**Kick-off memo: one-person air shower**

Our cleanroom customers need an air shower: a walk-through booth in the cleanroom wall that blows dust off a gowned person and acts as an airlock. We plan 300 a year.

**Fit**
- Wall opening 1550 mm wide, 2500 mm high. With the doors shut, nothing may span more than 1650 mm from front to back.
- At most 450 kg. It must reach the site through a 900 × 2000 mm doorway.
- Both flanks are closed off after installation. Filters and switchgear must still be serviceable, and no finger may reach a moving part while a service opening is open.
- Floors are up to 10 mm out of level.

**Users**
- People up to 1850 mm tall in hood and overshoes, and up to 150 kg. Give them at least 600 mm clear width past a door opened to 90°.
- They must be visible from outside either door.

**Air**
- Jets from both sides, between thigh and shoulder, each aimable by at least 15° every way.
- At least 20 m/s at every outlet, even when the filters' resistance has doubled. Air filtered to H13 (EN 1822). Blowing time set on site, usually 15 s.

**Doors**
- They shut by themselves and open with no more than 60 N at the handle.
- In normal use only one door can be opened at a time, and none during the blow. A locked door holds against 1000 N at its handle.
- Loss of power, or a stop button outside each door or inside, frees both.
- A 300 N pull on the handle of a fully open door must do no damage.

**Surroundings**
- −5 to 45 °C, up to 85% humidity, wiped with 70% isopropanol. No ledges that hold dust.
- Supply: 380 V, 50 Hz, three phases with neutral and earth, fused at 10 A.

Materials, processes and suppliers are open.

---

## What the air and the people ask for

I aim for 25 m/s with new filters, to leave room for clogging. Six outlets a side with a 35 mm bore pass 6 × 962 mm² × 25 m/s = 0.144 m³/s, or 520 m³/h a side.

The structural cases are:
- 1500 N under one foot.
- 1000 N on a locked door's handle.
- 300 N on a fully open door's handle.
- The whole booth standing on two diagonal levelling points, about 2 kN on each.

## Where the machinery goes

| Question | Chosen | Alternative | Why it loses |
|---|---|---|---|
| Fans and filters | A 300 mm cabinet on each side | In the roof | Over a 2150 mm ceiling, the 356 mm scroll reaches 2506 mm upright, before mounts and lid. On its side or under a lower ceiling it would fit, but the side ducts remain and filters come out overhead |
| Structure | Folded sheet carries everything | Tube frame with cladding | A 30 mm frame outside each blower adds 60 mm of width, and its joints hold dust |
| Service access | Covers inside the chamber | Covers on the flanks | The flanks are closed off |
| Door lock | Magnet | Motor-driven bolt | A bolt needs stored energy to withdraw when power fails |
| Doorway | Sill level with the tread, 25 mm above the floor, and a wiping lip | Raised threshold | It adds a second edge to trip on and collects dust |

The body is 1400 × 1000 × 2250 mm, with an 800 mm wide chamber. The exit end is the entry end turned half round, so most pieces serve twice.

## From grille to jet

Air enters a low grille and G4 pre-filter. A blower drives it through an upright H13 filter into a plenum behind the nozzles. The filter is 610 × 457 × 90 mm, rated at 600 m³/h against our 520.

The estimated losses are 375 Pa for the jets (½ × 1.2 × 25²), 40 at the nozzle entries, 50 at the pre-filter, 160 at the HEPA filter, 40 at the inlet guard, 75 at the outlet and 20 at the guard over it: 760 Pa. A 210 mm wheel at 2800 rpm has a tip speed of π × 0.21 × 2800 / 60 = 31 m/s. I expect about 810 Pa from it. With the filters' drop doubled to 420 Pa, the jets should still make 0.89 × 25 = 22 m/s: the filters' share falls with the speed and the other 550 Pa with its square, and 420 × 0.89 + 550 × 0.89² = 810 Pa.

Each outlet is a hollow ball between two silicone sponge rings. They seal it and hold its aim, and a collar stops it just beyond 20°. Nozzle centres stand at 785, 1165 and 1545 mm.

The wheel sits about 62 mm behind a screwed guard with 8 mm slots, for which ISO 13857 wants 20 mm. This matters because the cover in front of it is hinged and has no switch. With a HEPA filter out, a hand could also reach the wheel down through the blower's outlet, so a second screwed guard covers that. Its slots are 17 mm wide and the wheel is 165 mm below them; ISO 13857 asks for 120 mm.

## A booth without a skeleton

Each cabinet is two folded half shells of 1.21 mm sheet, joined inside the side wall. Four decks stiffen it and divide fan bay, plenum and top bay. The roof box ties both cabinets together.

The floor tray carries four bearers. M12 jack screws between them level the booth; then it is shimmed and anchored. On two diagonal points a jack bar bends by 2000 × 0.224 × 0.063 / 0.287 = 98 N m, or 185 MPa of 205 beside its thread. With the mass only estimated, that is too close: the bar must be 38.1 mm wide instead of 31.75, which would bring it to 140 MPa. The 2.66 mm tread rests on five hat sections. Its widest gap is 101 mm. There a 250 mm long foot can stand over a finger slot 90 mm long. It gives 1500 × 101 / 8 = 18.9 N m. A 1.9 mm tread, with 160 × 1.9² / 6 = 96 mm³, would come to 197 MPa against a yield of 205, and a step presses harder than standing. On 160 × 2.66² / 6 = 189 mm³ it is 100 MPa, for 4 kg more.

## Doors that hold, close and let go

Each leaf has two 76.2 × 38.1 mm tube stiles, two honeycomb-filled panels and flush double glazing. Both glass faces are nearly level with the steel, so there is no glazing ledge.

A 1800 N magnet pulls 598 mm from the hinge axis. At the handle's far foot, 730 mm out, it resists 1800 × 598 / 730 = 1470 N. A saddle carries this pull into the roof wall.

A size 3 closer gives 18 N m, or 28 N at the handle. Its losses add to the opening force, which I estimate at 47 N, or 55 N at the handle's near foot, 0.55 m out. For 60 N there, the closer may take 33 N m to open. EN 1154 allows size 3 more, so the supplier must confirm it. Left to itself, the closer ends the swing at 138°, where its arms are almost straight. There 300 N × 0.64 m, over a lever of about 0.07 m, puts some 2.7 kN through them. I estimate 175 MPa in the forearm (yield 235) and 145 MPa in the top hinge's leaves (yield 205). A pull at the handle's far foot, 0.73 m out, raises these to about 3.1 kN, 200 MPa and 165 MPa. The forearm's thread is weaker: even M12, the largest that the 12 mm rod takes, would come to about 300 MPa and yield.

A floor stop therefore catches each leaf at 110°. It is a post 40 mm thick and 80 mm high with a rubber ring, anchored on site. Its middle is 258 mm out from the booth's face and, on the hinge side, 101 mm outside the line of the chamber wall. It meets the leaf's foot 0.27 m from the hinge axis, with 300 × 0.73 / 0.27 = 810 N. The leaf is hollow there, under the honeycomb, so a 4.76 mm backing plate behind the skin spreads the push.

## Who may leave, and when

Opening one door locks the other. A light beam notes that someone entered. When the entry shuts, both doors lock and the fans run for the set time; then only the exit is freed. The control board's software for this isn't in the model yet. Three stop contacts in series feed the magnets and the fan contactor directly, so software can't hold either on.

## Making 300 a year

| Pieces | Material | Process, and what it asks of the shape |
|---|---|---|
| Base, shells, decks, covers, roof, door frames, skins | Stainless 304, mostly 1.21 to 1.9 mm | Laser and press brake; bend reliefs, clinch nuts pressed in before welding |
| Stiles, conduits, jack bars | Stainless 304 | Sawn from stock, drilled or tapped where needed |
| Nozzle balls, sockets, retainers | Stainless 304, 0.91 mm | Spun; round shapes, ends trimmed |
| Hinge halves | Stainless 304 | Investment cast, 3600 a year |
| Hinge pins; bushes | Stainless 303; phosphor bronze | Turned |
| Scrolls, wheel discs, guards | Steel DC01, zinc plated | Laser cut, wraps folded |
| Inlet rings | Steel DC01, zinc plated | Spun and trimmed |
| Wheel blades | Steel DC01, zinc plated | Stamped; 72 a booth, 21,600 a year, repay a die |
| Wheel hubs | Steel 11SMnPb30 | Turned, keyway broached |
| Lock packers; window spacers | Aluminium 6061-T6; 6063-T6 | Sawn and drilled; spacers anodised |
| Indicator bezels and lenses; light boxes | Polycarbonate; acrylic | Milled |

Motors, filters, closers, magnets, latches, cover hinges, glass, seals and switchgear are bought. The circuit boards are our own.

## Order of assembly

1. Press nuts into loose sheets, then weld base, cabinets, roof and leaves. Grind and passivate.
2. Screw the cabinets to the base. Add the tread, roof and door frames.
3. Fit the blowers and their outlet guards through the chamber, then controls, locks and wiring, and close the roof.
4. Clamp in the HEPA filters. Hook on and screw the nozzle panels, then hang the covers.
5. Lower the leaves onto their hinge pins and link the closers.
6. On site, anchor a floor stop beside each door.

For transport it parts into base, two cabinets, roof and two leaves, with plugs in the fan and control cables between roof and cabinets.

## Check against the brief

| Target | Verdict |
|---|---|
| Opening 1550 × 2500 mm | Met: 1400 wide; 2274 high over the cable gland, 2286 fully jacked |
| 1650 mm front to back | Met: 1474 over both closer arms, 1556 over the floor stops |
| 450 kg | Estimated at 375, perhaps a tenth more; to be weighed |
| 900 × 2000 mm doorway | Met: a cabinet laid on an end wall is about 340 wide over the nozzles and 1065 high over the controls; base and roof pass on edge, 1000 high |
| Service with flanks closed | Met: filters and switchgear open into the chamber, the 610 × 457 mm filter through 660 × 1040 mm |
| No finger reaches moving parts | Met by screwed guards: at the blower's inlet behind the hinged covers, and over its outlet when a HEPA filter is out |
| Floor 10 mm out of level | Reach met: the jack screws go 30 − 17.7 = 12 mm down; the jack bars must still be widened |
| People to 1850 mm | Met: 2063 mm from sill to lock |
| 600 mm clear width | Met: 669 past the inner handle at 90° |
| 150 kg person | To be tested; 100 MPa of 205 calculated at a finger slot. The spacing of shims under the tray is to be worked out |
| Visible from outside | Met: a window in each door, clear from 1092 to 1868 mm up and 587 mm wide |
| Jets both sides, thigh to shoulder, aimed by 15° | Met: 785 to 1545 mm, 20° |
| 20 m/s with filter drop doubled | To be tested; 22 expected |
| H13; time setting | Filter rated H13, its seat to be leak tested; time set at the keypad, to be tested |
| Self-closing, at most 60 N | To be tested; 47 expected, 55 at the near foot |
| One door at a time, none during the blow; release by stop or power loss | Release provided by the circuit; the rest needs the board's software. All to be tested |
| 1000 N on a locked door | To be tested; the magnet's rating gives 1470 |
| 300 N on an open door | To be tested; the floor stop takes 810 N. Without it, a pull at the handle's far foot would bend the closer's forearm at its thread |
| Climate and isopropanol | To be tested; acrylic may craze under isopropanol, so the indicators' bezels and lenses and the beam reflector are polycarbonate. The polarised beam must be tried on that reflector |
| No dust ledges | Missed in places: covers and glass are flush, but handles, closers, hinges, stop buttons, latches, nozzles, the lock and the floor stops hold dust and need wiping. Will the customers accept that? |
| 10 A fuse | Met: 2 × 1.4 + 0.4 = 3.2 A; both fans starting take about 17 A for a moment, which a gG fuse carries |

These weak spots stay open until the customers have ruled on them:
- The floor stops are fitted on site. Where one is left out, a 300 N pull on the fully open door would bend the closer's forearm. Can both be anchored before first use? Each stop is also one more thing to wipe.
- One beam can't tell whether someone slipped in as another person left. The booth is therefore to be purged before the exit is freed again. Is a second beam wanted, to show which way people pass?
- No jet points straight at shoes or the top of the hood.
- The tray has no drain, so spills are wiped up from under the lifted tread.

To the buyer: two floor stops with their anchors are packed with each booth. They stand on the customer's floor, so the model doesn't show them.

design.py (build123d, millimetres) builds the pieces and their assembly, and ends with product, the parts list, where each made piece names the folder of its shop programs. Its other words: bodies: what moves as one, the first standing still; joins: how the copies of a body hold; order: each copy with the way it comes from, and how far; show: about six seconds of the product at work; carries: the load of its use; yearly: how many are made in a year; spec: the ratings, loads, sizes and flows of such a product; tools: tool points with their payload; harnesses: wires and cables with their ends, holds and runs, cut to length. Part 1 of 5:

FILE: design.py
"""One-person stainless steel air shower. The exit side is the entry side turned half round about z."""
import math
from collections import defaultdict
from functools import cache

from build123d import *


# Stock
THIN, SKIN, STIFF, PLATE, CHEEK, STAND_T, BACKING = 0.91, 1.21, 1.52, 1.9, 2.66, 3.04, 4.76
CLEAR = {3: 3.4, 4: 4.5, 5: 5.5, 6: 6.6, 8: 9}  # ISO 273 medium
LOOSE = {4: 5, 5: 6, 6: 7, 10: 13, 12: 14}  # between folded or welded pieces
TAP_DRILL = {3: 2.5, 4: 3.3, 5: 4.2, 6: 5, 8: 6.8, 12: 10.2}
CLINCH_HOLE = {3: 4.2, 4: 5.4, 5: 6.4, 6: 8.7}
BEND_ROOM = 2  # where one piece stands in the fold of another
FIT_PLAY = 0.3  # at each end of a folded piece that slides between others; its flanges are clamped up for welding
RUNNING_PLAY = 0.06  # in bought hinges, latches and closers

# Booth
WIDTH, DEPTH, HEIGHT = 1400, 1000, 2250
CABINET, BASE_H, SILL_H, ROOF_H = 300, 45, 25, 100
WALL_X, FACE_Y, CEILING = WIDTH / 2 - CABINET, DEPTH / 2, HEIGHT - ROOF_H

# Base
SILL_Y, BEARER_W, BEARER_FOOT, BEARER_INSET, BEARER_NOTCH, STIFFENER_PITCH = 420, 45, 25, 10, 3.5, 135
ANCHORS = [(x, y) for x in (-330, 330) for y in (-370, 370)]  # it stands by itself, and takes M10 floor anchors on site
SILL_FOOT, TREAD_GAP, TREAD_T, FLOOR_HAT = 11, 1, CHEEK, (50, 17, 810)  # the hat's crown, flange and length
FLOOR_HAT_X = [STIFFENER_PITCH * (k - 2) for k in range(5)]
FINGER_SLOT, FINGER_SLOT_X = (90, 18), 355  # the tread is lifted by these, to wipe the tray
JACK_D, JACK_L, JACKS = 12, 30, [(225, -440), (225, 440)]  # under each cabinet; they level the booth, and then the tray is shimmed and anchored
JACK_BAR, JACK_BAR_Z = (31.75, 12.7), 5

# Cabinet: x runs outward from the chamber wall, z from the floor
REBATE, REBATE_Y, LIP_Y, POST_R = 7.1, 360, 330, 3
LOW_SEAM, HIGH_SEAM = 600, 1700
MID_RAIL, END_RAIL, RAIL_LEG, DECK_LEG = 60, 32, 12, 20
SEAM_LEG, SEAM_PLAY, SEAM_BEAD = 20, 0.5, (-3, -1)  # the flanges behind the side wall's seam, and the depth of its sealant
FAN_DECK_Z, PLENUM_DECK_Z = LOW_SEAM - MID_RAIL / 2, HIGH_SEAM - MID_RAIL / 2
FOOT_RAIL_Z, HEAD_RAIL_Z = BASE_H + SKIN + END_RAIL / 2, CEILING - SKIN - END_RAIL / 2
DECK_BOLTS = [(x, y) for x in (32, 262) for y in (-400, 0, 400)]  # the top deck's nuts also take the eye bolts that lift a cabinet
CABLE_PORTS, PORT_D = [(150, -250), (150, 250)], 40
CONDUIT_AT, CONDUIT_D, CONDUIT_OVER = (90, 440), 25.4, 15
CONDUIT_HOLE, CONDUIT_HOLE_AT = CONDUIT_D + 2 * FIT_PLAY, (CONDUIT_AT[0] + FIT_PLAY, CONDUIT_AT[1])  # the tube is pushed to one side, tacked and sealed
SENSOR_GLAND_AT, SENSOR_GLAND_HOLE, EARTH_STUD_AT, EARTH_STUD_D = (45, 180), 12.2, (90, -120), 5
SIDE_HAT, SIDE_HAT_H, SIDE_HAT_Y, BAY_HAT_L, DUCT_HAT_L = (30, 15), 15, 205, 460, 560  # crown and flange first
NUT_NOTCH = (3, 12)  # deep and wide: the inner decks slide down past the posts' clinch nuts, and the sealant shuts these
BEAD_W, BEAD_H = 6, 5  # of the sealant

# Inner covers
COVER_W, SEAM_GAP = 2 * REBATE_Y - 3, 1
COVER_SCREW_Y, COVER_SCREW_INNER, RAIL_SCREW = 344, 115, 16
LOWER_COVER, UPPER_COVER = (BASE_H + 2, LOW_SEAM - SEAM_GAP), (HIGH_SEAM + SEAM_GAP, CEILING - 10)  # edges; both are hinged, and the upper one swings under the lamp
NOZZLE_PANEL, PANEL_ROWS = (LOW_SEAM + SEAM_GAP, HIGH_SEAM - SEAM_GAP), 5
COVER_GASKET_W, COVER_GASKET_T = 22, 8
HANGER_Z, HANGER_HEAD, HANGER_NECK, HANGER_HOLE, HANGER_GROOVE, HANGER_L = 1600, 7, 5, 9, (2, 10), 15  # the nozzle panel hangs on two pins while its screws are out
LIP_SEAL_W, LIP_SEAL_WALL, LIP_SEAL_PRESS, COVER_SEAL_INSET = 9, 0.8, 0.3, 12
BUTT_Y, BUTT_L, BUTT_D, BUTT_T, BUTT_PIN, BUTT_PITCH = 150, 50, 8, 2, 4, 30  # the covers' hinges
BUTT_X, BUTT_FRAME_SCREW, BUTT_COVER_SCREW, BUTT_EDGE = (COVER_W / 2 + REBATE_Y) / 2, 17, -13, 7
LATCH_X, LATCH_D, LATCH_FLATS, LATCH_DEEP, LATCH_CAM = -312, 16, 14, 13.5, (33, 14, 2.5)
LATCH_RIM, LATCH_SPINDLE, LATCH_LUG, CAM_SQUARE = (24, 5), 9, (9, 30), 6
CAM_SEAT = -LATCH_DEEP - RUNNING_PLAY
SPINDLE_END, SPINDLE_TAPPED = CAM_SEAT - LATCH_CAM[2] + 0.2, 10
LOWER_SWING, UPPER_SWING = 97, 92  # until the knob meets the shut leaf, and the top edge the lock's packer
PANEL_RIB_Z, UPPER_RIB_Z, PANEL_RIB = (975, 1355), (1745, 2100), (20, 25, 640)
GRILLE_SLOT, GRILLE_PITCH, GRILLE_COUNT = (68, 6), (76, 14), (6, 26)
SENSOR_Y, SENSOR_Z, SENSOR_HOLE = -180, 680, 18.3  # for an M18 sensor to IEC 60947-5-2
INNER_STOP_AT, KEYPAD_AT, KEYPAD_SIZE = (145, 1915), (-245, 1797), (165, 46)
DISPLAY_WINDOW, DISPLAY_X, KEYS_X = (30, 22), -35, (5, 30, 55)
KEYPAD_TAIL_X, TAIL_SLOT = 75, (4, 16)  # just beyond the display board's end
BUZZER_AT, BUZZER_BACK, BUZZER_PITCH, COVER_STUD_AT = (-190, 2070), -38, 10, (110, 2050)

# Filters
PREFILTER, PREFILTER_RIM = (495, 395, 10), 15  # EN 779 G4, a flat pad, nominal 20 x 16 inch
MESH_WIRES, MESH_COUNT, MESH_PITCH = (3, 2), (9, 7), 46  # upright, then across; within the frame, behind the pad, which so sags 1.5 at most under 100 Pa
PREFILTER_SEAT, PILE = REBATE + 0.4, (7, 6.6)  # it slides on a pile strip, just clear of the cover's flanges
GUIDE_FOOT, GUIDE_LIP, GUIDE_L, GUIDE_PLAY, GUIDE_DEEP = 16, 14, 360, 2, PREFILTER_SEAT + PREFILTER[2] - SKIN
HEPA, HEPA_RIM = (610, 457, 90), 20  # EN 1822 H13
HEPA_Z, HEPA_SEAT_X, HEPA_GAP, DUCT_TOP = 890, 165, 4, 1150
CLAMP_Y, CLAMP_REACH = HEPA[0] / 2 - HEPA_RIM / 2, 240
CLAMP_W, CLAMP_LEG, CLAMP_L, CLAMP_SPACER_D = 28, 14, 500, 9.525
LEDGE_FOOT, LEDGE_DEEP, LEDGE_L, LEDGE_PLAY, LEDGE_FLARE = 22, 66, 400, 3, (14, 30)  # the flare's length and angle last

# Nozzles
NOZZLES = [(y, z) for z in (785, 1165, 1545) for y in (-180, 180)]
NOZZLE_FLANGE, NOZZLE_BORE, NOZZLE_TILT = 130, 35, 20
SPOUT_REACH, SPOUT_BLEND = 46, 10
BALL_R, BALL_SUNK, NOZZLE_HOLE, NOZZLE_PCD = 40, 8, 90, 118
COLLAR_R, COLLAR_END, COLLAR_BLEND = 29, 33, 3  # the ball's inlet
NOZZLE_RING, RING_OFFSET, RING_SEAT = (74, 5), 13.6, 16  # the sponge ring; its middle and its seat, from the ball's centre
SEAT_R, POCKET_R, SOCKET_FOOT, RETAINER_FOOT = 37.2, 40.85, 53, 45  # radii: at the ball, round the ring, and where each flange begins
SOCKET_KNEE = (41.7, 10.5)

# Blower: the origin is on the shaft at the inside of the motor cheek, the motor toward +y
# The way takes 760 Pa: 375 for the jets, 40 into the nozzles, 50 and 160 for the filters, 40 at the inlet guard, 75 at the outlet and 20 at its guard. With the filters' drop doubled the jets make 22 m/s.
FAN_AT = (152, -22, 300)  # the scroll stands 8.5 from the pre-filter and 8 from the side wall; it rocks by 0.9 and its bolts float by 1.5
WHEEL_D, WHEEL_EYE, WHEEL_W, WHEEL_BACK, BLADES = 210, 170, 70, -8, 36
BLADE_HEEL, BLADE_KNEE, BLADE_BEND, BLADE_TIP, BLADE_SET = -3.5, 11, 6, 10, 25  # from the middle of its tabs, which are set back from radial
TAB_R, TAB_W, HUB_D, HUB_RIM, HUB_PCD = 90, 5, 28, 56, 44
HUB_NOSE = (16.5, 1.5)  # across and long: it bears on the shaft's shoulder alone
THROAT_D, BELL_MOUTH, BELL_R, BELL_CONE, BELL_BLEND, BELL_DEEP = WHEEL_EYE - 6, 200, 10, 48, 30, 64
SCROLL_W, SCROLL_RIM, INLET_HOLE, INLET_PCD, INLET_TURN = 140, 4, WHEEL_D + 4, 230, 40
INLET_D, GUARD_EYE, GUARD_SLOT, GUARD_WEB, GUARD_RINGS, GUARD_SPOKES = 244, 10, 8, 3, 8, 6
OUTLET_X, OUTLET_NECK, OUTLET_RIM, OUTLET_PITCH, CONNECTOR_H, CONNECTOR_FRAME = (30, 122), 15, 16, 70, 45, 4
OUTLET_GUARD, OUTLET_SLOT, OUTLET_SLOTS = (108, 167), 17, 7  # it lies clear of the filter wall and of the sealant round the seam
OUTLET_Z = FAN_DECK_Z - SKIN - CONNECTOR_H - STIFF - FAN_AT[2]
SPIRAL = [(143, -130, 131), (-122, -130, 124), (-122, 116, 119), (33, 116, 100), (71, 89, 3)]
MOTOR_H, MOTOR_SHAFT, MOTOR_SPIGOT, MOTOR_PCD = 71, (14, 30), 70, 85  # IEC 60072 frame 71, B34
MOTOR_GLAND = (0, 145, 88)
MOTOR_FEET = [(x, CHEEK + y) for x in (-56, 56) for y in (45, 135)]
MOUNT_H, MOUNTS = 29.4, [(x, y) for x in (-70, 70) for y in (-70, 222)]  # 30 high until the blower stands on them
STAND_Z = BASE_H + SKIN + MOUNT_H - FAN_AT[2]
STAND_W, STAND_ENDS, STAND_SEAT, STAND_R = 180, (-90, 242), (15, 195), 4

# Door
LEAF_X, LEAF_BOTTOM, LEAF_TOP = 395, 29, 2147
LEAF_T, STILE_W, STILE_R, TUBE_WALL = 38.1, 76.2, 2, 1.5
PANEL_X, LEAF_Z = LEAF_X - STILE_W, (LEAF_BOTTOM + LEAF_TOP) / 2
STILE_X = LEAF_X - STILE_W / 2
BOND_PLAY = 0.5  # at each end of a piece that is bonded between the outer skins' welded edges
WINDOW_BOTTOM, WINDOW_TOP, BORDER_SIDE, BORDER_END = 1060, 1900, 25.4, 31.75
WINDOW_Z, WINDOW_H = (WINDOW_BOTTOM + WINDOW_TOP) / 2, WINDOW_TOP - WINDOW_BOTTOM
PANE, SPACER_T, TAPE_T = (631, 833, 5), 25.4, 1.5
BUTYL_W, BUTYL_T, BUTYL_PAD_T = 6, (LEAF_T - SPACER_T) / 2 - PANE[2], 0.5  # the vapour seal inside the tape, and over the crossbars' ends
CROSSBAR_L = 2 * (PANEL_X - BORDER_SIDE - BUTYL_PAD_T)
DESICCANT = (28.4, CROSSBAR_L, 22)  # two take up 90 g of water; the 13 litres between the panes hold 0.13 g as they are closed
BREATHER_D, BREATHERS = 2, [(50 * (k - 5), 0) for k in range(11)]  # from the desiccant to the room between the panes
SETTING_BLOCK, SETTING_BLOCK_X = (50, (WINDOW_H - PANE[1]) / 2, 4), 160
CORE_W, LOWER_CORE_H, UPPER_CORE_H, UPPER_CORE_Z = 630, 931, 150, 2005  # the upper one ends under the backing plates
CLOSER_BACKING, SHOE_BACKING, CAP_VENT = (186, 36), (140, 60), 3
FOOT_BACKING, FOOT_BACKING_AT = (140, 40), (127, 55)  # where the floor stop meets the leaf, under the core
LOCK_BACKING_H, LOCK_BACKING_END, LOCK_BACKING_RISE = 44, 60, 4
HINGE_X, HINGE_OUT, HINGE_Z = (LEAF_X + WALL_X) / 2, 8, (185, 1740, 1990)
KNUCKLE_D, KNUCKLE_L, THRUST_T = 15, 64, 2
HINGE_LEAF_T, HINGE_SCREWS = 4.5, [(18, 13), (34, 33), (18, 53)]  # behind the pin, and from the hinge's middle
HINGE_LEAF_W, HINGE_PLATE_Y, NUT_BAR_W, NUT_BAR_END, NUT_BAR_SUNK = 43, (13, 42), 30, 12, 4
PIN_SEAT, PIN_D, PIN_L, PIN_STEP, COUNTERSINK = 10, 8, 28, -1.5, 11.2  # the countersink takes ISO 10642 M5
HANDLE_X, HANDLE_Z, HANDLE_PITCH, HANDLE_OUT, HANDLE_D, HANDLE_R = -243, 1028, 180, 50, 15.875, 24
HANDLE_FEET = (HANDLE_X - HANDLE_PITCH / 2, HANDLE_X + HANDLE_PITCH / 2)
BOLT_BODY, BOLT_FLANGE, BOLT_THREAD, BOLT_RELIEF, BOLT_SLOT, BOLT_SLOT_DEEP, HANDLE_THREAD = 12, (18, 2), 12.5, 2.65, 1.6, 2, 14
SPIGOT_D, SPIGOT_L, SPIGOT_NECK, SPIGOT_GROOVE, SOCKET_D, SET_SCREW_Z, SET_SCREW_L = 9.8, 13, 8, 4.15, 10.2, 7, 4  # the inner handle's fixing
DOOR_SWING = 138  # the closer's back-check brakes the leaf from 70 degrees on, and just beyond this its arm and forearm pull straight
# There 300 N on the handle put 2750 N through the arms: 175 MPa in the forearm's rod, and 145 MPa in the top hinge's leaves. On site a floor stop catches the leaf at 110 degrees.

# Door frame and lock
DOOR_GASKET_GAP, DOOR_GASKET_INSET, SWEEP_INSET = 2.8, 2, 3
STOP_Y = -FACE_Y + LEAF_T + DOOR_GASKET_GAP
STOP_W, STOP_LEG, STOP_RETURN, FRAME_SCREW_Y = 22, 36, 10, 23
FRAME_Z, FRAME_PLAY = (SILL_H + CEILING) / 2, 0.5  # jambs and head are screwed on one by one, with this play at each end
JAMB_SCREWS = [380 * (k - 2.5) for k in range(6)]
MAGNET, ARMATURE, PACKER = (170, 25, 38), (130, 33, 11), (260, 63.5, 22.225)
MAGNET_X, REED_X, PACKER_X = -200, -70, -165
PACKER_TOE, PACKER_ROW = -12, 43
PACKER_HEEL = PACKER_TOE + PACKER[1]
MAGNET_SCREWS, ARMATURE_SCREWS, REED_SCREWS, ARMATURE_FLOAT = (-70, 70), (-40, 40), (-14, 14), 1.7
SLEEVE_D, SLEEVE_L, SLEEVE_FLANGE = 7, 6, (10, 0.8)  # the armature floats on two of these
PACKER_Z = CEILING - STIFF - PACKER[2]
LOCK_Z, REED_Z = PACKER_Z - MAGNET[2] / 2, PACKER_Z - 7
HEAD_SCREW_X, MAGNET_SUNK = (-340, 100, 340), 9
HEAD_Y = STOP_Y + FRAME_SCREW_Y
SADDLE_W, SADDLE_H, SADDLE_HEEL, SADDLE_TIP = 170, 92, 60, 15
LEAD_HOLE, LEAD_WAY = 10, 11  # the bush's seat in the roof, and the way under it

# Closer: the origin is where pinion and bore cross, the leaf toward +y
CLOSER_X, CLOSER_OUT, CLOSER_Z = 213, 24, 2122
CLOSER_ENDS, CLOSER_DEEP, CLOSER_H, CLOSER_CHAMFER = (-88, 64), 52, 42, 7
EAR_L, EAR_T, EAR_H = 14, 5, 34
CLOSER_SCREWS = [(end + s * EAR_L / 2, z) for end, s in zip(CLOSER_ENDS, (-1, 1)) for z in (-9.5, 9.5)]
PLUG_D, PLUG_PROUD, SPANNER_HOLE, SPANNER_PITCH = 37, 2, 4, 18
VALVE_Y, VALVE_PITCH, VALVE_D, VALVE_SUNK, VALVE_SLOT = -22, 18, 6, 0.5, (1.2, 1.5)
BOSS_D, BOSS_H, CAP_H = 20, 9.5, 14
PINION_D, PINION_FACE, JOURNAL, ARM_SQUARE, PINION_TAPPED = 15, 26, 12, 8, 10
ARM_L, ARM_ANGLE, ARM_RISE, ARM_HUB, ARM_EYE = 210, 256.5, 32, 24, 18
SHOE_X, SHOE_OUT, SHOE_L, SHOE_LEG, SHOE_SCREWS = 140, 20, 60, 31.75, [(-22, 19), (22, 19)]
SWIVEL_D, SWIVEL_H, ROD_D, ROD_RISE, ROD_NUT = 18, 20, 12, 6.8, (17, 6)
SWIVEL_WEB = (14, 4)  # from the swivel down to the rod: long and thick
PIVOT_D, PIVOT_HEAD = 8, (12, 1.5)
ARM_Z = CLOSER_Z + ARM_RISE
HINGE_AXIS = Vector(HINGE_X, -FACE_Y - HINGE_OUT)
PINION_AXIS = Vector(CLOSER_X, -FACE_Y - CLOSER_OUT)
SHOE_AXIS = Vector(SHOE_X, -FACE_Y - SHOE_OUT)
ELBOW_AXIS = PINION_AXIS + Vector(ARM_L, 0).rotate(Axis.Z, ARM_ANGLE)
FOREARM_L = (SHOE_AXIS - ELBOW_AXIS).length

# Roof
ROOF_LIP, ROOF_RIB_Y, LID_INSET, LID_SCREW_EDGE, LID_PITCH = 25, 170, 2.5, 15, (260, 330)
LID_SCREWS = [(LID_PITCH[0] * (k - 2.5), s * (FACE_Y - LID_SCREW_EDGE)) for k in range(6) for s in (-1, 1)]
LID_SCREWS += [(s * (WIDTH / 2 - LID_SCREW_EDGE), LID_PITCH[1] * k) for k in (-1, 0, 1) for s in (-1, 1)]
LAMP_HOLE, LAMP_PCD, MAINS_AT, MAINS_HOLE, ROOF_STUDS = 150, 168, (-550, 258), 16.2, [(-570, 120), (570, 120)]
GLAND_SEAT, GLAND_FOOT, LID_SLOT = 45, 20, 40  # the bracket's reach round the gland, and the lid's slot over it

# Controls
CONTROL_X, INDICATOR_Z, STOP_Z = CABINET / 2, 2000, 1800
ISOLATOR_Z = 1800  # on the back of the left cabinet
BUTTON_HOLE, BUTTON_STROKE = 22.3, 4  # IEC 60947-5-1
STOP_CONTACT_BACK, STOP_CONTACT_PITCH, SENSOR_BACK = -52, 26, -34
ISOLATOR_BLOCK, ISOLATOR_PITCH, ISOLATOR_ENTRY = (52, 58), 12, -50
ISOLATOR_SCREWS = [(x, y) for x in (-24, 24) for y in (-24, 24)]  # four-hole front fixing, 48 square; 3 N m on the knob put 22 N on each
ISOLATOR_SEAT, ISOLATOR_FLATS = 5, 18  # under the screws' heads, and across the barrel where it keys the contact block
BEZEL, BEZEL_RIM, BEZEL_RECESS, LENS, LENS_X, BEZEL_SCREW_X = (146, 63, 5), 6, 1.5, (38, 36), 30.5, 59
BEZEL_CORNER = 2.5
LIGHT_BOX, LIGHT_CELL, BOARD_T, BOARD_CORNER, BOARD_HOLE = (130, 50, 12), (34, 32), 1.6, 2, 3.2
DISPLAY_BOARD, CONTROL_BOARD, BOARD_EDGE, STANDOFF_L = (140, 50), (150, 100), 5, 12
CONTROL_HOLES = [(x, y) for x in (-45, 0, 45) for y in (-30, 30)]
ROOF_SOCKETS = ["entry lock", "entry reed", "lamp", "exit lock", "exit reed", "exit stop", "exit indicator"]
BAY_SOCKETS = ["entry indicator", "entry stop", "beam", "display", "inner stop"]
SOCKETS = {  # their mouths, on the control board's edges
    "supply": (CONTROL_BOARD[0] / 2, 20), "contactor": (CONTROL_BOARD[0] / 2, -20),
    **{name: (20 * (k - 3), CONTROL_BOARD[1] / 2) for k, name in enumerate(ROOF_SOCKETS)},
    **{name: (26 * (k - 2), -CONTROL_BOARD[1] / 2) for k, name in enumerate(BAY_SOCKETS)},
    "buzzer": (-CONTROL_BOARD[0] / 2, -20),
}
SOCKET_REFS = {name: f"J{k + 1}" for k, name in enumerate(SOCKETS)}
SOCKET_NETS = {
    "supply": ["+24V_IN", "GND"], "contactor": ["SAFE", "READY", "READY", "COIL"], "lamp": ["+24V", "LAMP"],
    "entry stop": ["+24V", "STOP_A"], "inner stop": ["STOP_A", "STOP_B"], "exit stop": ["STOP_B", "SAFE"],
    "entry lock": ["SAFE", "ENTRY_LOCK"], "entry reed": ["+24V", "ENTRY_SHUT"], "entry indicator": ["+24V", "ENTRY_RED", "ENTRY_GREEN"],
    "exit lock": ["SAFE", "EXIT_LOCK"], "exit reed": ["+24V", "EXIT_SHUT"], "exit indicator": ["+24V", "EXIT_RED", "EXIT_GREEN"],
    "buzzer": ["+24V", "BUZZER"], "beam": ["+24V", "GND", "BEAM"], "display": ["+5V", "GND", "DATA", "CLOCK", "LATCH", "KEYS"],
}
INDICATOR_SOCKET, DISPLAY_SOCKET, KEYPAD_SOCKET = (LENS_X, -12), (22, 0), (52, 0)
GEAR_PLATE, GEAR_CORNER, GEAR_Z = (600, 360), 5, 1925
BRACKET_DEEP, BRACKET_SEAT, BRACKET_FOOT = 40, (-12, 15), 25
GEAR_SCREWS = [(x, y) for x in (-285, 285) for y in (-120, 120)]
GEAR_X, DIN_RAIL_L, DIN_SCREW, RAIL_Y, DUCT_Y = 110, 260, 120, 83, 166
DUCT, DUCT_SCREW, DUCT_SLOT, DUCT_PITCH = (300, 25, 60), 120, 8, 12.5
DIN_RAILS, DUCTS = [(GEAR_X, s * RAIL_Y) for s in (1, -1)], [(GEAR_X, s * DUCT_Y) for s in (1, 0, -1)]
CONTROL_BOARD_AT = (-190, -20)
TIE_SEAT, TIE_PITCH, TIE_SLACK = 5, 140, 3

CUT = Mode.SUBTRACT


# ---------------------------------------------------------------- geometry and features

def heading(v):
    return math.degrees(math.atan2(v.Y, v.X))


def polar(r, degrees):
    return r * math.cos(math.radians(degrees)), r * math.sin(math.radians(degrees))


def bolt_circle(d, count, start=0):
    return [polar(d / 2, start + 360 * k / count) for k in range(count)]


def board_holes(size, at=(0, 0)):
    return [(at[0] + i * (size[0] / 2 - BOARD_EDGE), at[1] + j * (size[1] / 2 - BOARD_EDGE)) for i in (-1, 1) for j in (-1, 1)]


def both_sides(points):
    return [(s * x, s * y) for s in (1, -1) for x, y in points]


def span(size, middle=0):
    return middle - size / 2, middle + size / 2


def outline(plane, corners):
    """A closed sketch through (u, v) or (u, v, radius)."""
    points = [Vector(c[0], c[1]) for c in corners]
    turns = []
    for k, (point, corner) in enumerate(zip(points, corners)):
        radius = corner[2] if len(corner) > 2 else 0
        back, on = (points[k - 1] - point).normalized(), (points[(k + 1) % len(points)] - point).normalized()
        if radius:
            half = math.acos(back.dot(on)) / 2
            leg = radius / math.tan(half)
            turns.append([point + back * leg, point + (back + on).normalized() * (radius / math.sin(half) - radius), point + on * leg])
        else:
            turns.append([point])
    with BuildSketch(plane) as sketch:
        with BuildLine():
            for before, turn in zip(turns[-1:] + turns, turns):
                Line(before[-1], turn[0])
                if len(turn) > 1:
                    ThreePointArc(*turn)
        make_face()
    return sketch.sketch


def folded(plane, path, t):
    """The section of a sheet that lies on the left of a path. Inside radii are t, or a corner's third number."""
    points = [Vector(p[0], p[1]) for p in path]
    ways = [(b - a).normalized() for a, b in zip(points, points[1:])]
    near, far = [], []
    for k, (point, corner) in enumerate(zip(points, path)):
        a, b = ways[max(k - 1, 0)], ways[min(k, len(ways) - 1)]
        across = point + Vector(-a.Y - b.Y, a.X + b.X) * (t / (1 + a.dot(b)))
        inside, turn = corner[2] if len(corner) > 2 else t, a.cross(b).Z
        radii = (0, 0) if abs(turn) < 1e-9 else (inside + t, inside) if turn > 0 else (inside, inside + t)
        near.append((point.X, point.Y, radii[0]))
        far.append((across.X, across.Y, radii[1]))
    return outline(plane, near + far[::-1])


def prism(sketch, axis, ends, mode=Mode.ADD):
    """Extrudes a sketch that lies on a main plane from one place on the axis to another."""
    way = Vector(*(float(axis == a) for a in "XYZ"))
    extrude(sketch.moved(Location(way * ends[0])), amount=ends[1] - ends[0], dir=way, mode=mode)


def turned(profile, axis="Z", mode=Mode.ADD):
    """Revolves a closed profile of (radius, place on the axis)."""
    plane = {"X": Plane.YX, "Y": Plane.XY, "Z": Plane.XZ}[axis]
    revolve(outline(plane, profile), getattr(Axis, axis), mode=mode)


def block(x, y, z, mode=Mode.ADD):
    with Locations((sum(x) / 2, sum(y) / 2, sum(z) / 2)):
        Box(abs(x[1] - x[0]), abs(y[1] - y[0]), abs(z[1] - z[0]), mode=mode)


def bosses(axis, points, d, ends, mode=Mode.ADD):
    """Cylinders along an axis; the points give the two other coordinates in the order x, y, z."""
    k = "XYZ".index(axis)
    with Locations(*[(*p[:k], sum(ends) / 2, *p[k:]) for p in points]):
        Cylinder(d / 2, abs(ends[1] - ends[0]), rotation=[(0, 90, 0), (90, 0, 0), (0, 0, 0)][k], mode=mode)


def holes(axis, points, d, ends):
    bosses(axis, points, d, ends, CUT)


def hexagon(across_flats, ends, mode=Mode.ADD):
    prism(outline(Plane.XY, bolt_circle(across_flats / math.cos(math.pi / 6), 6)), "Z", ends, mode)


def picture_frame(width, height, rim, z, end_rim=None):
    block(span(width), span(height), z)
    block(span(width - 2 * rim), span(height - 2 * (end_rim or rim)), z, CUT)


def slab(width, height, radius, z, mode=Mode.ADD):
    prism(outline(Plane.XY, [(i * width / 2, j * height / 2, radius) for i, j in ((-1, -1), (1, -1), (1, 1), (-1, 1))]), "Z", z, mode)


def sector(radius, start, end, z, mode=Mode.ADD):
    """Part of a disc about z, from one heading to a greater one."""
    with Locations(Pos(Z=z[0]) * Rot(0, 0, start)):
        Cylinder(radius, z[1] - z[0], end - start, align=None, mode=mode)


def lip_seal(gap, rim, close):
    """A V strip with mitred corners, its foot on z = 0. The rim starts along +y, and the strip lies on its left."""
    wide, high, wall = LIP_SEAL_W, gap + LIP_SEAL_PRESS, LIP_SEAL_WALL
    section = [(0, 0), (wide, 0), (wide, wall), (2 * wall, wall), (wide, high - wall), (wide, high), (0, 1.5 * wall)]
    with BuildLine() as path:
        Polyline(*rim, close=close)
    sweep(outline(Plane.XZ.offset(-rim[0][1]), [(rim[0][0] - u, z) for u, z in section]), path.wire(), transition=Transition.RIGHT)


def pan(length, width, height, t, lip=0):
    """A tray on z = 0 with four walls folded up, relieved at the corners; the walls along x cover the ends of the others."""
    relief = 2 * t + 0.3
    wall = (relief, height - relief if lip else height)

    def section(plane, half):
        path = [(-half, height), (-half, 0), (half, 0), (half, height)]
        return folded(plane, [(lip - half, height), *path, (half - lip, height)] if lip else path, t)

    prism(section(Plane.XZ, length / 2), "Y", span(width - 2 * relief))
    for s in (-1, 1) if lip else ():  # the first two lips end short, so that the punch reaches the other two walls
        block(span(length), (s * (width / 2 - lip - height), s * width / 2), (wall[1], height), CUT)
        for x in (-length / 2, length / 2 - t):
            block((x, x + t), (s * (width / 2 - lip - height + 2), s * (width / 2 - relief)), (wall[1], height))
    prism(section(Plane.YZ, width / 2), "X", span(length - 2 * relief))
    for s in (-1, 1):
        block((s * length / 2, s * (length / 2 - t)), span(width - 2 * t - 0.4), wall)
        block(span(length), (s * width / 2, s * (width / 2 - t)), wall)


def channel(plane, height, leg, t):
    """A channel's section: the web's back on the sketch's second axis, the legs toward its first."""
    return folded(plane, [(leg, height / 2), (0, height / 2), (0, -height / 2), (leg, -height / 2)], t)


def hat(crown, flange, length, height, t):
    """A hat section along y, its flanges on z = 0."""
    half = [(crown / 2, height - t), (crown / 2, 0), (crown / 2 + flange, 0)]
    prism(folded(Plane.XZ, [(-x, z) for x, z in half[::-1]] + half, t), "Y", span(length))


CENTRE = [(0, 0)]


# ---------------------------------------------------------------- base

@cache
def make_base_tray():
    with BuildPart() as tray:
        pan(WIDTH, DEPTH, BASE_H, STIFF)
        block(span(2 * WALL_X), span(DEPTH), (SILL_H, BASE_H), CUT)  # doorways
        holes("Z", ANCHORS, LOOSE[10], (0, STIFF))
        holes("Z", both_sides([(WALL_X + x, y) for x, y in JACKS]), LOOSE[JACK_D], (0, STIFF))
    return tray.part


def bearer(bolt_x):
    height, length = BASE_H - STIFF, DEPTH - 2 * STIFF
    with BuildPart() as part:
        prism(folded(Plane.XZ, [(BEARER_W, height / 2), (0, height / 2), (0, -height / 2), (BEARER_FOOT, -height / 2)], STIFF), "Y", span(length))
        for s in (-1, 1):  # clears the tray's bend
            block((0, BEARER_W), (s * (length / 2 - BEND_ROOM), s * length / 2), (-height / 2, BEARER_NOTCH - height / 2), CUT)
        holes("Z", {(bolt_x, y) for _, y in DECK_BOLTS}, CLINCH_HOLE[6], (0, height))
    return part.part


@cache
def make_inner_bearer():
    return bearer(DECK_BOLTS[0][0])


@cache
def make_outer_bearer():
    return bearer(CABINET - BEARER_INSET - DECK_BOLTS[-1][0])


@cache
def make_jack_bar():
    """Spans from bearer to bearer; x runs outward from the chamber wall."""
    with BuildPart() as bar:
        block((STIFF, CABINET - BEARER_INSET - STIFF), span(JACK_BAR[0]), (0, JACK_BAR[1]))
        holes("Z", [(JACKS[0][0], 0)], JACK_D, (0, JACK_BAR[1]))
    return bar.part


@cache
def make_sill():
    with BuildPart() as sill:
        prism(folded(Plane.YZ, [(-SILL_FOOT, STIFF), (0, STIFF), (0, SILL_H), (SILL_Y + STIFF - FACE_Y, SILL_H)], STIFF), "X", span(2 * WALL_X))
    return sill.part


@cache
def make_floor_stiffener():
    with BuildPart() as stiffener:
        hat(*FLOOR_HAT, SILL_H - TREAD_T - STIFF, STIFF)
    return stiffener.part


@cache
def make_tread_plate():
    with BuildPart() as tread:
        pan(2 * (WALL_X - TREAD_GAP), 2 * (SILL_Y - TREAD_GAP), SILL_H - STIFF, TREAD_T)
        with BuildSketch():
            with GridLocations(2 * FINGER_SLOT_X, 0, 2, 1):
                SlotOverall(*FINGER_SLOT, rotation=90)
        extrude(amount=TREAD_T, mode=CUT)
    return tread.part


# ---------------------------------------------------------------- cabinet

def cover_middle(cover):
    return (cover[0] + cover[1]) / 2


POST_RELIEF = POST_R + SKIN + 0.3
LIP_NUTS = [(COVER_SCREW_Y, LOW_SEAM + RAIL_SCREW + (HIGH_SEAM - LOW_SEAM - 2 * RAIL_SCREW) * k / (PANEL_ROWS - 1)) for k in range(PANEL_ROWS)]
BUTT_ROWS = [y for s in (-1, 1) for y in span(BUTT_PITCH, s * BUTT_Y)]
BUTT_NUTS = [(-BUTT_X - BUTT_FRAME_SCREW, cover_middle(cover) + y) for cover in (LOWER_COVER, UPPER_COVER) for y in BUTT_ROWS]
POST_NUTS = [(s * (STOP_Y + FRAME_SCREW_Y), FRAME_Z + z) for z in JAMB_SCREWS for s in (-1, 1)]
MID_RAIL_NUTS = [(s * COVER_SCREW_INNER, RAIL_SCREW) for s in (-1, 1)]
CLAMP_NUTS = [(i * CLAMP_Y, j * CLAMP_REACH) for i in (-1, 1) for j in (-1, 1)]
MOUNT_NUTS = [(FAN_AT[0] + x, FAN_AT[1] + y) for x, y in MOUNTS]
OUTLET_AT = (FAN_AT[0] + sum(OUTLET_X) / 2, FAN_AT[1] - SCROLL_W / 2)
OUTLET_SCREWS = [(x, y) for y in span(SCROLL_W + OUTLET_RIM) for x in span(OUTLET_PITCH)]


def post(end):
    """Half of a cabinet's shell, folded from the covers' rebate round to the seam in the middle of the side wall; end is its sign of y."""
    path = [(REBATE, REBATE_Y), (0, REBATE_Y), (0, FACE_Y), (CABINET, FACE_Y), (CABINET, 0), (CABINET - SEAM_LEG, 0)]
    prism(folded(Plane.XY, [(x, end * y, POST_R) for x, y in path[::-end]], SKIN), "Z", (BASE_H, CEILING))
    holes("X", [p for p in POST_NUTS if p[0] * end > 0], CLINCH_HOLE[5], (0, SKIN))


def hinge_post():
    post(-1)
    holes("X", [(HINGE_AXIS.Y + y, z - drop) for z in HINGE_Z for y, drop in HINGE_SCREWS], CLEAR[5], (0, SKIN))
    holes("X", BUTT_NUTS, CLINCH_HOLE[4], (0, SKIN))


@cache
def make_right_hinge_post():
    with BuildPart() as part:
        hinge_post()
    return part.part


@cache
def make_left_hinge_post():
    with BuildPart() as part:
        hinge_post()
        holes("Y", [(CONTROL_X, ISOLATOR_Z)], BUTTON_HOLE, (-FACE_Y, SKIN - FACE_Y))
        holes("Y", [(CONTROL_X + x, ISOLATOR_Z + z) for x, z in ISOLATOR_SCREWS], CLEAR[4], (-FACE_Y, SKIN - FACE_Y))
    return part.part


@cache
def make_control_post():
    face = (FACE_Y - SKIN, FACE_Y)
    with BuildPart() as part:
        post(1)
        holes("Y", [(CONTROL_X, STOP_Z)], BUTTON_HOLE, face)
        for s in (-1, 1):
            block(span(LIGHT_CELL[0], CONTROL_X + s * LENS_X), face, span(LIGHT_CELL[1], INDICATOR_Z), CUT)
            holes("Y", [(CONTROL_X + s * BEZEL_SCREW_X, INDICATOR_Z)], CLEAR[3], face)
    return part.part


@cache
def make_cover_lip():
    with BuildPart() as strip:
        block(span(SKIN), (LIP_Y, REBATE_Y + SKIN), (BASE_H, CEILING))
        holes("X", LIP_NUTS, CLINCH_HOLE[5], span(SKIN))
        holes("X", [(COVER_SCREW_Y, HANGER_Z + (HANGER_HOLE - HANGER_NECK) / 2)], HANGER_HOLE, span(SKIN))
    return strip.part


@cache
def make_seam_sealant():
    """Fills the groove between the two posts' folds; x = 0 is the side wall's outer face."""
    fold, tall = POST_R + SKIN, (BASE_H, CEILING)
    with BuildPart() as bead:
        block(SEAM_BEAD, span(2 * fold), tall)
        holes("Z", [(-fold, y) for y in span(2 * fold)], 2 * fold, tall)
    return bead.part


def side_stiffener(length):
    """Keeps the side wall from bulging and drumming when the fan starts. The deck over a bay comes to rest on its ends."""
    with BuildPart() as stiffener:
        hat(*SIDE_HAT, length, SIDE_HAT_H, SKIN)
    return stiffener.part


@cache
def make_bay_stiffener():
    return side_stiffener(BAY_HAT_L)


@cache
def make_duct_stiffener():
    return side_stiffener(DUCT_HAT_L)


def side_wall_reliefs(outside, z):
    """Clears the shell's two outer bends and the flanges of its seam; outside is the x of the side wall's outer face."""
    block((outside - SEAM_LEG - SEAM_PLAY, outside), span(2 * POST_RELIEF), z, CUT)
    for s in (-1, 1):
        block((outside - POST_RELIEF, outside), (s * (FACE_Y - POST_RELIEF), s * FACE_Y), z, CUT)


def deck(legs_up):
    """A partition that fills the cabinet's section, folded on three sides; its flat face lies on z = 0."""
    inside, tall = CABINET - SKIN, (0, DECK_LEG)
    pan(2 * inside, DEPTH - 2 * (SKIN + FIT_PLAY), DECK_LEG, SKIN)
    block((-inside, SKIN + 2 * FIT_PLAY), span(DEPTH), tall, CUT)
    block((0, REBATE + SKIN), span(2 * (REBATE_Y + POST_RELIEF)), tall, CUT)
    for s in (-1, 1):  # clears the posts' inner bends
        block((0, POST_RELIEF), (s * (FACE_Y - POST_RELIEF), s * FACE_Y), tall, CUT)
    side_wall_reliefs(CABINET, tall)
    if not legs_up:
        mirror(about=Plane.XY, mode=Mode.REPLACE)


def inner_deck():
    deck(legs_up=False)
    for y in sorted({y for y, _ in POST_NUTS + BUTT_NUTS}):
        block((0, SKIN + NUT_NOTCH[0]), span(NUT_NOTCH[1], y), (-SKIN, 0), CUT)
    holes("Z", [CONDUIT_HOLE_AT], CONDUIT_HOLE, (-SKIN, 0))


@cache
def make_floor_deck():
    with BuildPart() as part:
        deck(legs_up=True)
        holes("Z", DECK_BOLTS, LOOSE[6], (0, SKIN))
        holes("Z", MOUNT_NUTS, CLINCH_HOLE[6], (0, SKIN))
        holes("Z", JACKS, LOOSE[JACK_D], (0, SKIN))  # for the jack screws' key
    return part.part


@cache
def make_fan_deck():
    with BuildPart() as part:
        inner_deck()
        block([FAN_AT[0] + x for x in OUTLET_X], (FAN_AT[1] - SCROLL_W, FAN_AT[1]), (-SKIN, 0), CUT)
        holes("Z", [(OUTLET_AT[0] + x, OUTLET_AT[1] + y) for x, y in OUTLET_SCREWS], LOOSE[4], (-SKIN, 0))
        holes("Z", [SENSOR_GLAND_AT], SENSOR_GLAND_HOLE, (-SKIN, 0))
    return part.part


@cache
def make_plenum_deck():
    with BuildPart() as part:
        inner_deck()
    return part.part


@cache
def make_top_deck():
    with BuildPart() as part:
        deck(legs_up=False)
        holes("Z", DECK_BOLTS, CLINCH_HOLE[6], (-SKIN, 0))
        holes("Z", CABLE_PORTS, PORT_D, (-SKIN, 0))
        holes("Z", [EARTH_STUD_AT], EARTH_STUD_D, (-SKIN, 0))
    return part.part


def rail(height):
    prism(channel(Plane.XZ, height, RAIL_LEG, SKIN), "Y", span(2 * LIP_Y))


@cache
def make_mid_rail():
    with BuildPart() as part:
        rail(MID_RAIL)
        holes("X", MID_RAIL_NUTS, CLINCH_HOLE[5], (0, SKIN))
    return part.part


@cache
def make_end_rail():
    with BuildPart() as part:
        rail(END_RAIL)
    return part.part


@cache
def make_filter_wall():
    """The filter's seat (x = 0) and the roof of the fan's duct."""
    foot, top, back, length = FAN_DECK_Z - HEPA_Z, DUCT_TOP - HEPA_Z, CABINET - SKIN - HEPA_SEAT_X, DEPTH - 2 * (SKIN + FIT_PLAY)
    with BuildPart() as wall:
        prism(folded(Plane.XZ, [(-DECK_LEG, foot), (STIFF, foot), (STIFF, top), (back, top), (back, top + DECK_LEG)], STIFF), "Y", span(length))
        side_wall_reliefs(back + SKIN, (top, top + DECK_LEG))
        block((0, STIFF), span(HEPA[0] - 2 * HEPA_RIM), span(HEPA[1] - 2 * HEPA_RIM), CUT)
        holes("X", CLAMP_NUTS, CLINCH_HOLE[6], (0, STIFF))
    return wall.part


def cabinet_room(z, mode=Mode.ADD):
    """The room inside the posts and the lips."""
    lip, end, side = REBATE + SKIN, FACE_Y - SKIN, CABINET - SKIN
    half = [(lip, REBATE_Y + SKIN), (SKIN, REBATE_Y + SKIN, POST_R), (SKIN, end, POST_R), (side, end, POST_R), (side, SKIN, POST_R), (CABINET - SEAM_LEG, SKIN)]
    prism(outline(Plane.XY, half + [(x, -y, *r) for x, y, *r in half[::-1]]), "Z", z, mode)


def deck_bead(z):
    """A fillet of sealant round a deck, from lip to lip; it shuts the reliefs at the corners and at the seam."""
    def toe(height, inset):
        lip, rebate, end = REBATE + SKIN + inset, REBATE_Y + SKIN + inset, FACE_Y - SKIN - inset
        near, side, seam = SKIN + inset, CABINET - SKIN - inset, CABINET - SEAM_LEG - inset
        half = [(0, LIP_Y), (lip, LIP_Y), (lip, rebate), (near, rebate), (near, end), (side, end), (side, near), (seam, near)]
        return outline(Plane.XY.offset(height), half + [(x, -y) for x, y in half[::-1]])

    cabinet_room((z, z + BEAD_H))
    loft([toe(z, BEAD_W), toe(z + BEAD_H, 1.5)], ruled=True, mode=CUT)


@cache
def make_plenum_sealant():
    with BuildPart() as bead:
        deck_bead(0)
    return bead.part


@cache
def make_duct_sealant():
    """Round the fan deck and along every edge of the filter wall, so that no air passes beside the filter."""
    side, toe, top, end = CABINET - SKIN, HEPA_SEAT_X - DECK_LEG, DUCT_TOP + DECK_LEG, FACE_Y - SKIN
    seat, back, foot, roof = HEPA_SEAT_X - BEAD_H, side - BEAD_W, FAN_DECK_Z + BEAD_W, DUCT_TOP + BEAD_W
    with BuildPart() as bead:
        deck_bead(FAN_DECK_Z)
        prism(outline(Plane.XZ, [(toe - BEAD_H, FAN_DECK_Z), (toe + BEAD_H, FAN_DECK_Z), (toe, FAN_DECK_Z + 2 * STIFF)]), "Y", span(DEPTH))
        prism(outline(Plane.XZ, [(side - 2 * STIFF, top), (side, top - BEAD_H), (side, top + BEAD_H)]), "Y", span(DEPTH))
        for s in (-1, 1):
            edge = [(toe, FAN_DECK_Z), (HEPA_SEAT_X, FAN_DECK_Z), (HEPA_SEAT_X, DUCT_TOP), (side, DUCT_TOP), (side, roof), (seat, roof), (seat, foot), (toe, foot)]
            prism(outline(Plane.XZ, edge), "Y", sorted((s * (end - BEAD_H), s * end)))
            block((back, side), (s * (end - BEAD_W), s * end), (DUCT_TOP, top + BEAD_H))  # in the wall's corner reliefs
        block((back - SEAM_LEG, side), span(2 * POST_RELIEF + BEAD_W), (DUCT_TOP, top + BEAD_H))  # round the seam's flanges
        block(span(BEAD_W, CABINET - SEAM_LEG), span(BEAD_W), (FAN_DECK_Z, DUCT_TOP))  # along their edges
        cabinet_room((FAN_DECK_Z, top + BEAD_H), Mode.INTERSECT)
        with Locations((HEPA_SEAT_X, 0, HEPA_Z)):
            add(make_filter_wall(), mode=CUT)
    return bead.part


@cache
def make_filter_ledge():
    """Four of these lead the filter to its seat; it stands on the lowest."""
    run, drop = polar(*LEDGE_FLARE)
    with BuildPart() as ledge:
        prism(folded(Plane.XZ, [(0, -LEDGE_FOOT), (0, 0), (-LEDGE_DEEP, 0), (-LEDGE_DEEP - run, -drop)], STIFF), "Y", span(LEDGE_L))
    return ledge.part


@cache
def make_filter_clamp():
    left, right = span(CLAMP_W)
    with BuildPart() as strip:
        prism(folded(Plane.XZ, [(left, CLAMP_LEG), (left, 0), (right, 0), (right, CLAMP_LEG)], PLATE), "Y", span(CLAMP_L))
        holes("Z", [(0, -CLAMP_REACH), (0, CLAMP_REACH)], CLEAR[6], (0, PLATE))
    return strip.part


def spacer(length):
    with BuildPart() as tube:
        bosses("Z", CENTRE, CLAMP_SPACER_D, (-length, 0))
        holes("Z", CENTRE, CLAMP_SPACER_D - 2 * TUBE_WALL, (-length, 0))
    return tube.part


@cache
def make_clamp_spacer():
    """Stops the clamp when the filter's gasket is squeezed by a third."""
    return spacer(HEPA[2] + HEPA_GAP)


@cache
def make_conduit():
    ends = (-CONDUIT_OVER, PLENUM_DECK_Z - FAN_DECK_Z + CONDUIT_OVER)
    with BuildPart() as tube:
        bosses("Z", CENTRE, CONDUIT_D, ends)
        holes("Z", CENTRE, CONDUIT_D - 2 * TUBE_WALL, ends)
    return tube.part


@cache
def make_conduit_sealant():
    with BuildPart() as bead:
        turned([(CONDUIT_D / 2, 0), (CONDUIT_D / 2 + BEAD_W, 0), (CONDUIT_D / 2, BEAD_H)])
    return bead.part


@cache
def make_hinge_plate():
    with BuildPart() as plate:
        block((0, BACKING), HINGE_PLATE_Y, (-KNUCKLE_L - 2, 0))
        holes("X", [(y, -drop) for y, drop in HINGE_SCREWS], 5, (0, BACKING))
    return plate.part


# ---------------------------------------------------------------- inner covers: the face on z = 0 looks into the chamber, y is up

def on_cover(cover, points):
    return [(y, z - cover_middle(cover)) for y, z in points]


PANEL_SCREWS = on_cover(NOZZLE_PANEL, [(s * y, z) for y, z in LIP_NUTS for s in (-1, 1)] + [(y, z) for _, z in (LIP_NUTS[0], LIP_NUTS[-1]) for y, _ in MID_RAIL_NUTS])
HANGERS = on_cover(NOZZLE_PANEL, [(s * COVER_SCREW_Y, HANGER_Z) for s in (-1, 1)])
COVER_NUTS = [(BUTT_X + BUTT_COVER_SCREW, y) for y in BUTT_ROWS]


def cover_pan(cover):
    pan(COVER_W, cover[1] - cover[0], REBATE, SKIN)
    mirror(about=Plane.XY, mode=Mode.REPLACE)


def double_flat(d, across_flats):
    with BuildSketch() as sketch:
        Circle(d / 2)
        Rectangle(d, across_flats, mode=Mode.INTERSECT)
    return sketch.sketch


def hinged_pan(cover):
    """The hinges are at +x, the latch at -x."""
    cover_pan(cover)
    holes("Z", COVER_NUTS, CLINCH_HOLE[4], (-SKIN, 0))
    prism(Pos(X=LATCH_X) * double_flat(LATCH_D + 0.3, LATCH_FLATS + 0.2), "Z", (-SKIN, 0), CUT)


@cache
def make_lower_cover():
    with BuildPart() as cover:
        hinged_pan(LOWER_COVER)
        with BuildSketch():
            with GridLocations(*GRILLE_PITCH, *GRILLE_COUNT):
                SlotOverall(*GRILLE_SLOT)
        extrude(amount=-SKIN, mode=CUT)
    return cover.part


NOZZLE_SCREWS = bolt_circle(NOZZLE_PCD, 3, 90)

def nozzle_panel(beam_x, beam_hole):
    seats = on_cover(NOZZLE_PANEL, NOZZLES)
    with BuildPart() as panel:
        cover_pan(NOZZLE_PANEL)
        holes("Z", PANEL_SCREWS, LOOSE[5], (-SKIN, 0))
        holes("Z", seats, NOZZLE_HOLE, (-SKIN, 0))
        holes("Z", [(x + u, y + v) for x, y in seats for u, v in NOZZLE_SCREWS], CLEAR[4], (-SKIN, 0))
        holes("Z", on_cover(NOZZLE_PANEL, [(beam_x, SENSOR_Z)]), beam_hole, (-SKIN, 0))
    return panel.part


@cache
def make_left_nozzle_panel():
    return nozzle_panel(SENSOR_Y, SENSOR_HOLE)


@cache
def make_right_nozzle_panel():
    return nozzle_panel(-SENSOR_Y, CLEAR[4])


@cache
def make_left_upper_cover():
    (x, y), button, buzzer = on_cover(UPPER_COVER, [KEYPAD_AT, INNER_STOP_AT, BUZZER_AT])
    with BuildPart() as cover:
        hinged_pan(UPPER_COVER)
        holes("Z", [button, buzzer], BUTTON_HOLE, (-SKIN, 0))
        holes("Z", on_cover(UPPER_COVER, [COVER_STUD_AT]), EARTH_STUD_D, (-SKIN, 0))
        holes("Z", board_holes(DISPLAY_BOARD, (x, y)), CLINCH_HOLE[3], (-SKIN, 0))
        block(span(DISPLAY_WINDOW[0], x + DISPLAY_X), span(DISPLAY_WINDOW[1], y), (-SKIN, 0), CUT)
        block(span(TAIL_SLOT[0], x + KEYPAD_TAIL_X), span(TAIL_SLOT[1], y), (-SKIN, 0), CUT)
    return cover.part


@cache
def make_right_upper_cover():
    with BuildPart() as cover:
        hinged_pan(UPPER_COVER)
    return cover.part


@cache
def make_nozzle_panel_gasket():
    """Sponge strip at its free thickness, on the line of the screws."""
    thick = span(COVER_GASKET_T)
    with BuildPart() as gasket:
        picture_frame(2 * COVER_SCREW_Y + COVER_GASKET_W, LIP_NUTS[-1][1] - LIP_NUTS[0][1] + COVER_GASKET_W, COVER_GASKET_W, thick)
        holes("Z", PANEL_SCREWS, CLAMP_SPACER_D - 0.5, thick)  # they grip the spacers
        holes("Z", HANGERS, HANGER_HOLE, thick)
    return gasket.part


def hanger_pin_profile():
    head, neck, (near, far) = HANGER_HEAD / 2, HANGER_NECK / 2, HANGER_GROOVE
    return [(0, 0), (head, 0), (head, near), (neck, near), (neck, far), (head, far), (head, far + 2), (head - 1.5, HANGER_L), (0, HANGER_L)]


@cache
def make_hanger_pin():
    """Its neck lies in a hole of the cover lip, and its head keeps the panel there until that is lifted."""
    with BuildPart() as pin:
        turned(hanger_pin_profile())
    return pin.part


@cache
def make_cover_seal(low, high):
    """On the frame round an opening between those heights. The cover folds its lip down with a few newtons."""
    x, low, high = LIP_Y + COVER_SEAL_INSET, low - COVER_SEAL_INSET, high + COVER_SEAL_INSET
    with BuildPart() as seal:
        lip_seal(REBATE - SKIN, [(x, (low + high) / 2), (x, high), (-x, high), (-x, low), (x, low)], close=True)
    return seal.part


def butt_leaf(screw_x, knuckles):
    """Half of a cover's hinge: it lies on z = 0, and the pin runs along y."""
    pin = [(0, BUTT_D / 2)]
    side = math.copysign(1, screw_x)
    block((side * (BUTT_D + 1) / 2, screw_x + side * BUTT_EDGE), span(BUTT_L), (0, BUTT_T))
    for ends in knuckles:
        block((0, screw_x), ends, (0, BUTT_T))
        bosses("Y", pin, BUTT_D, ends)
    holes("Z", [(screw_x, y) for y in span(BUTT_PITCH)], CLEAR[4], (0, BUTT_T))
    return pin


@cache
def make_butt_frame_leaf():
    with BuildPart() as leaf:
        pin = butt_leaf(BUTT_FRAME_SCREW, [(s * BUTT_L / 4, s * BUTT_L / 2) for s in (-1, 1)])
        bosses("Y", pin, BUTT_PIN, span(BUTT_L))
    return leaf.part


@cache
def make_butt_cover_leaf():
    with BuildPart() as leaf:
        pin = butt_leaf(BUTT_COVER_SCREW, [(-BUTT_L / 4, BUTT_L / 4 - 0.3)])
        holes("Y", pin, BUTT_PIN + RUNNING_PLAY, span(BUTT_L))
    return leaf.part


@cache
def make_latch_housing():
    (rim, proud), (lug, wide) = LATCH_RIM, LATCH_LUG
    with BuildPart() as housing:
        prism(double_flat(LATCH_D, LATCH_FLATS), "Z", (-LATCH_DEEP, 0))
        turned([(0, 0), (rim / 2, 0), (rim / 2, proud, 1), (0, proud)])
        holes("Z", CENTRE, LATCH_SPINDLE + RUNNING_PLAY, (-LATCH_DEEP, proud))
        sector(lug + 0.3, 0, 90 + wide, (1, proud - 1), CUT)  # room for the quarter turn
    return housing.part
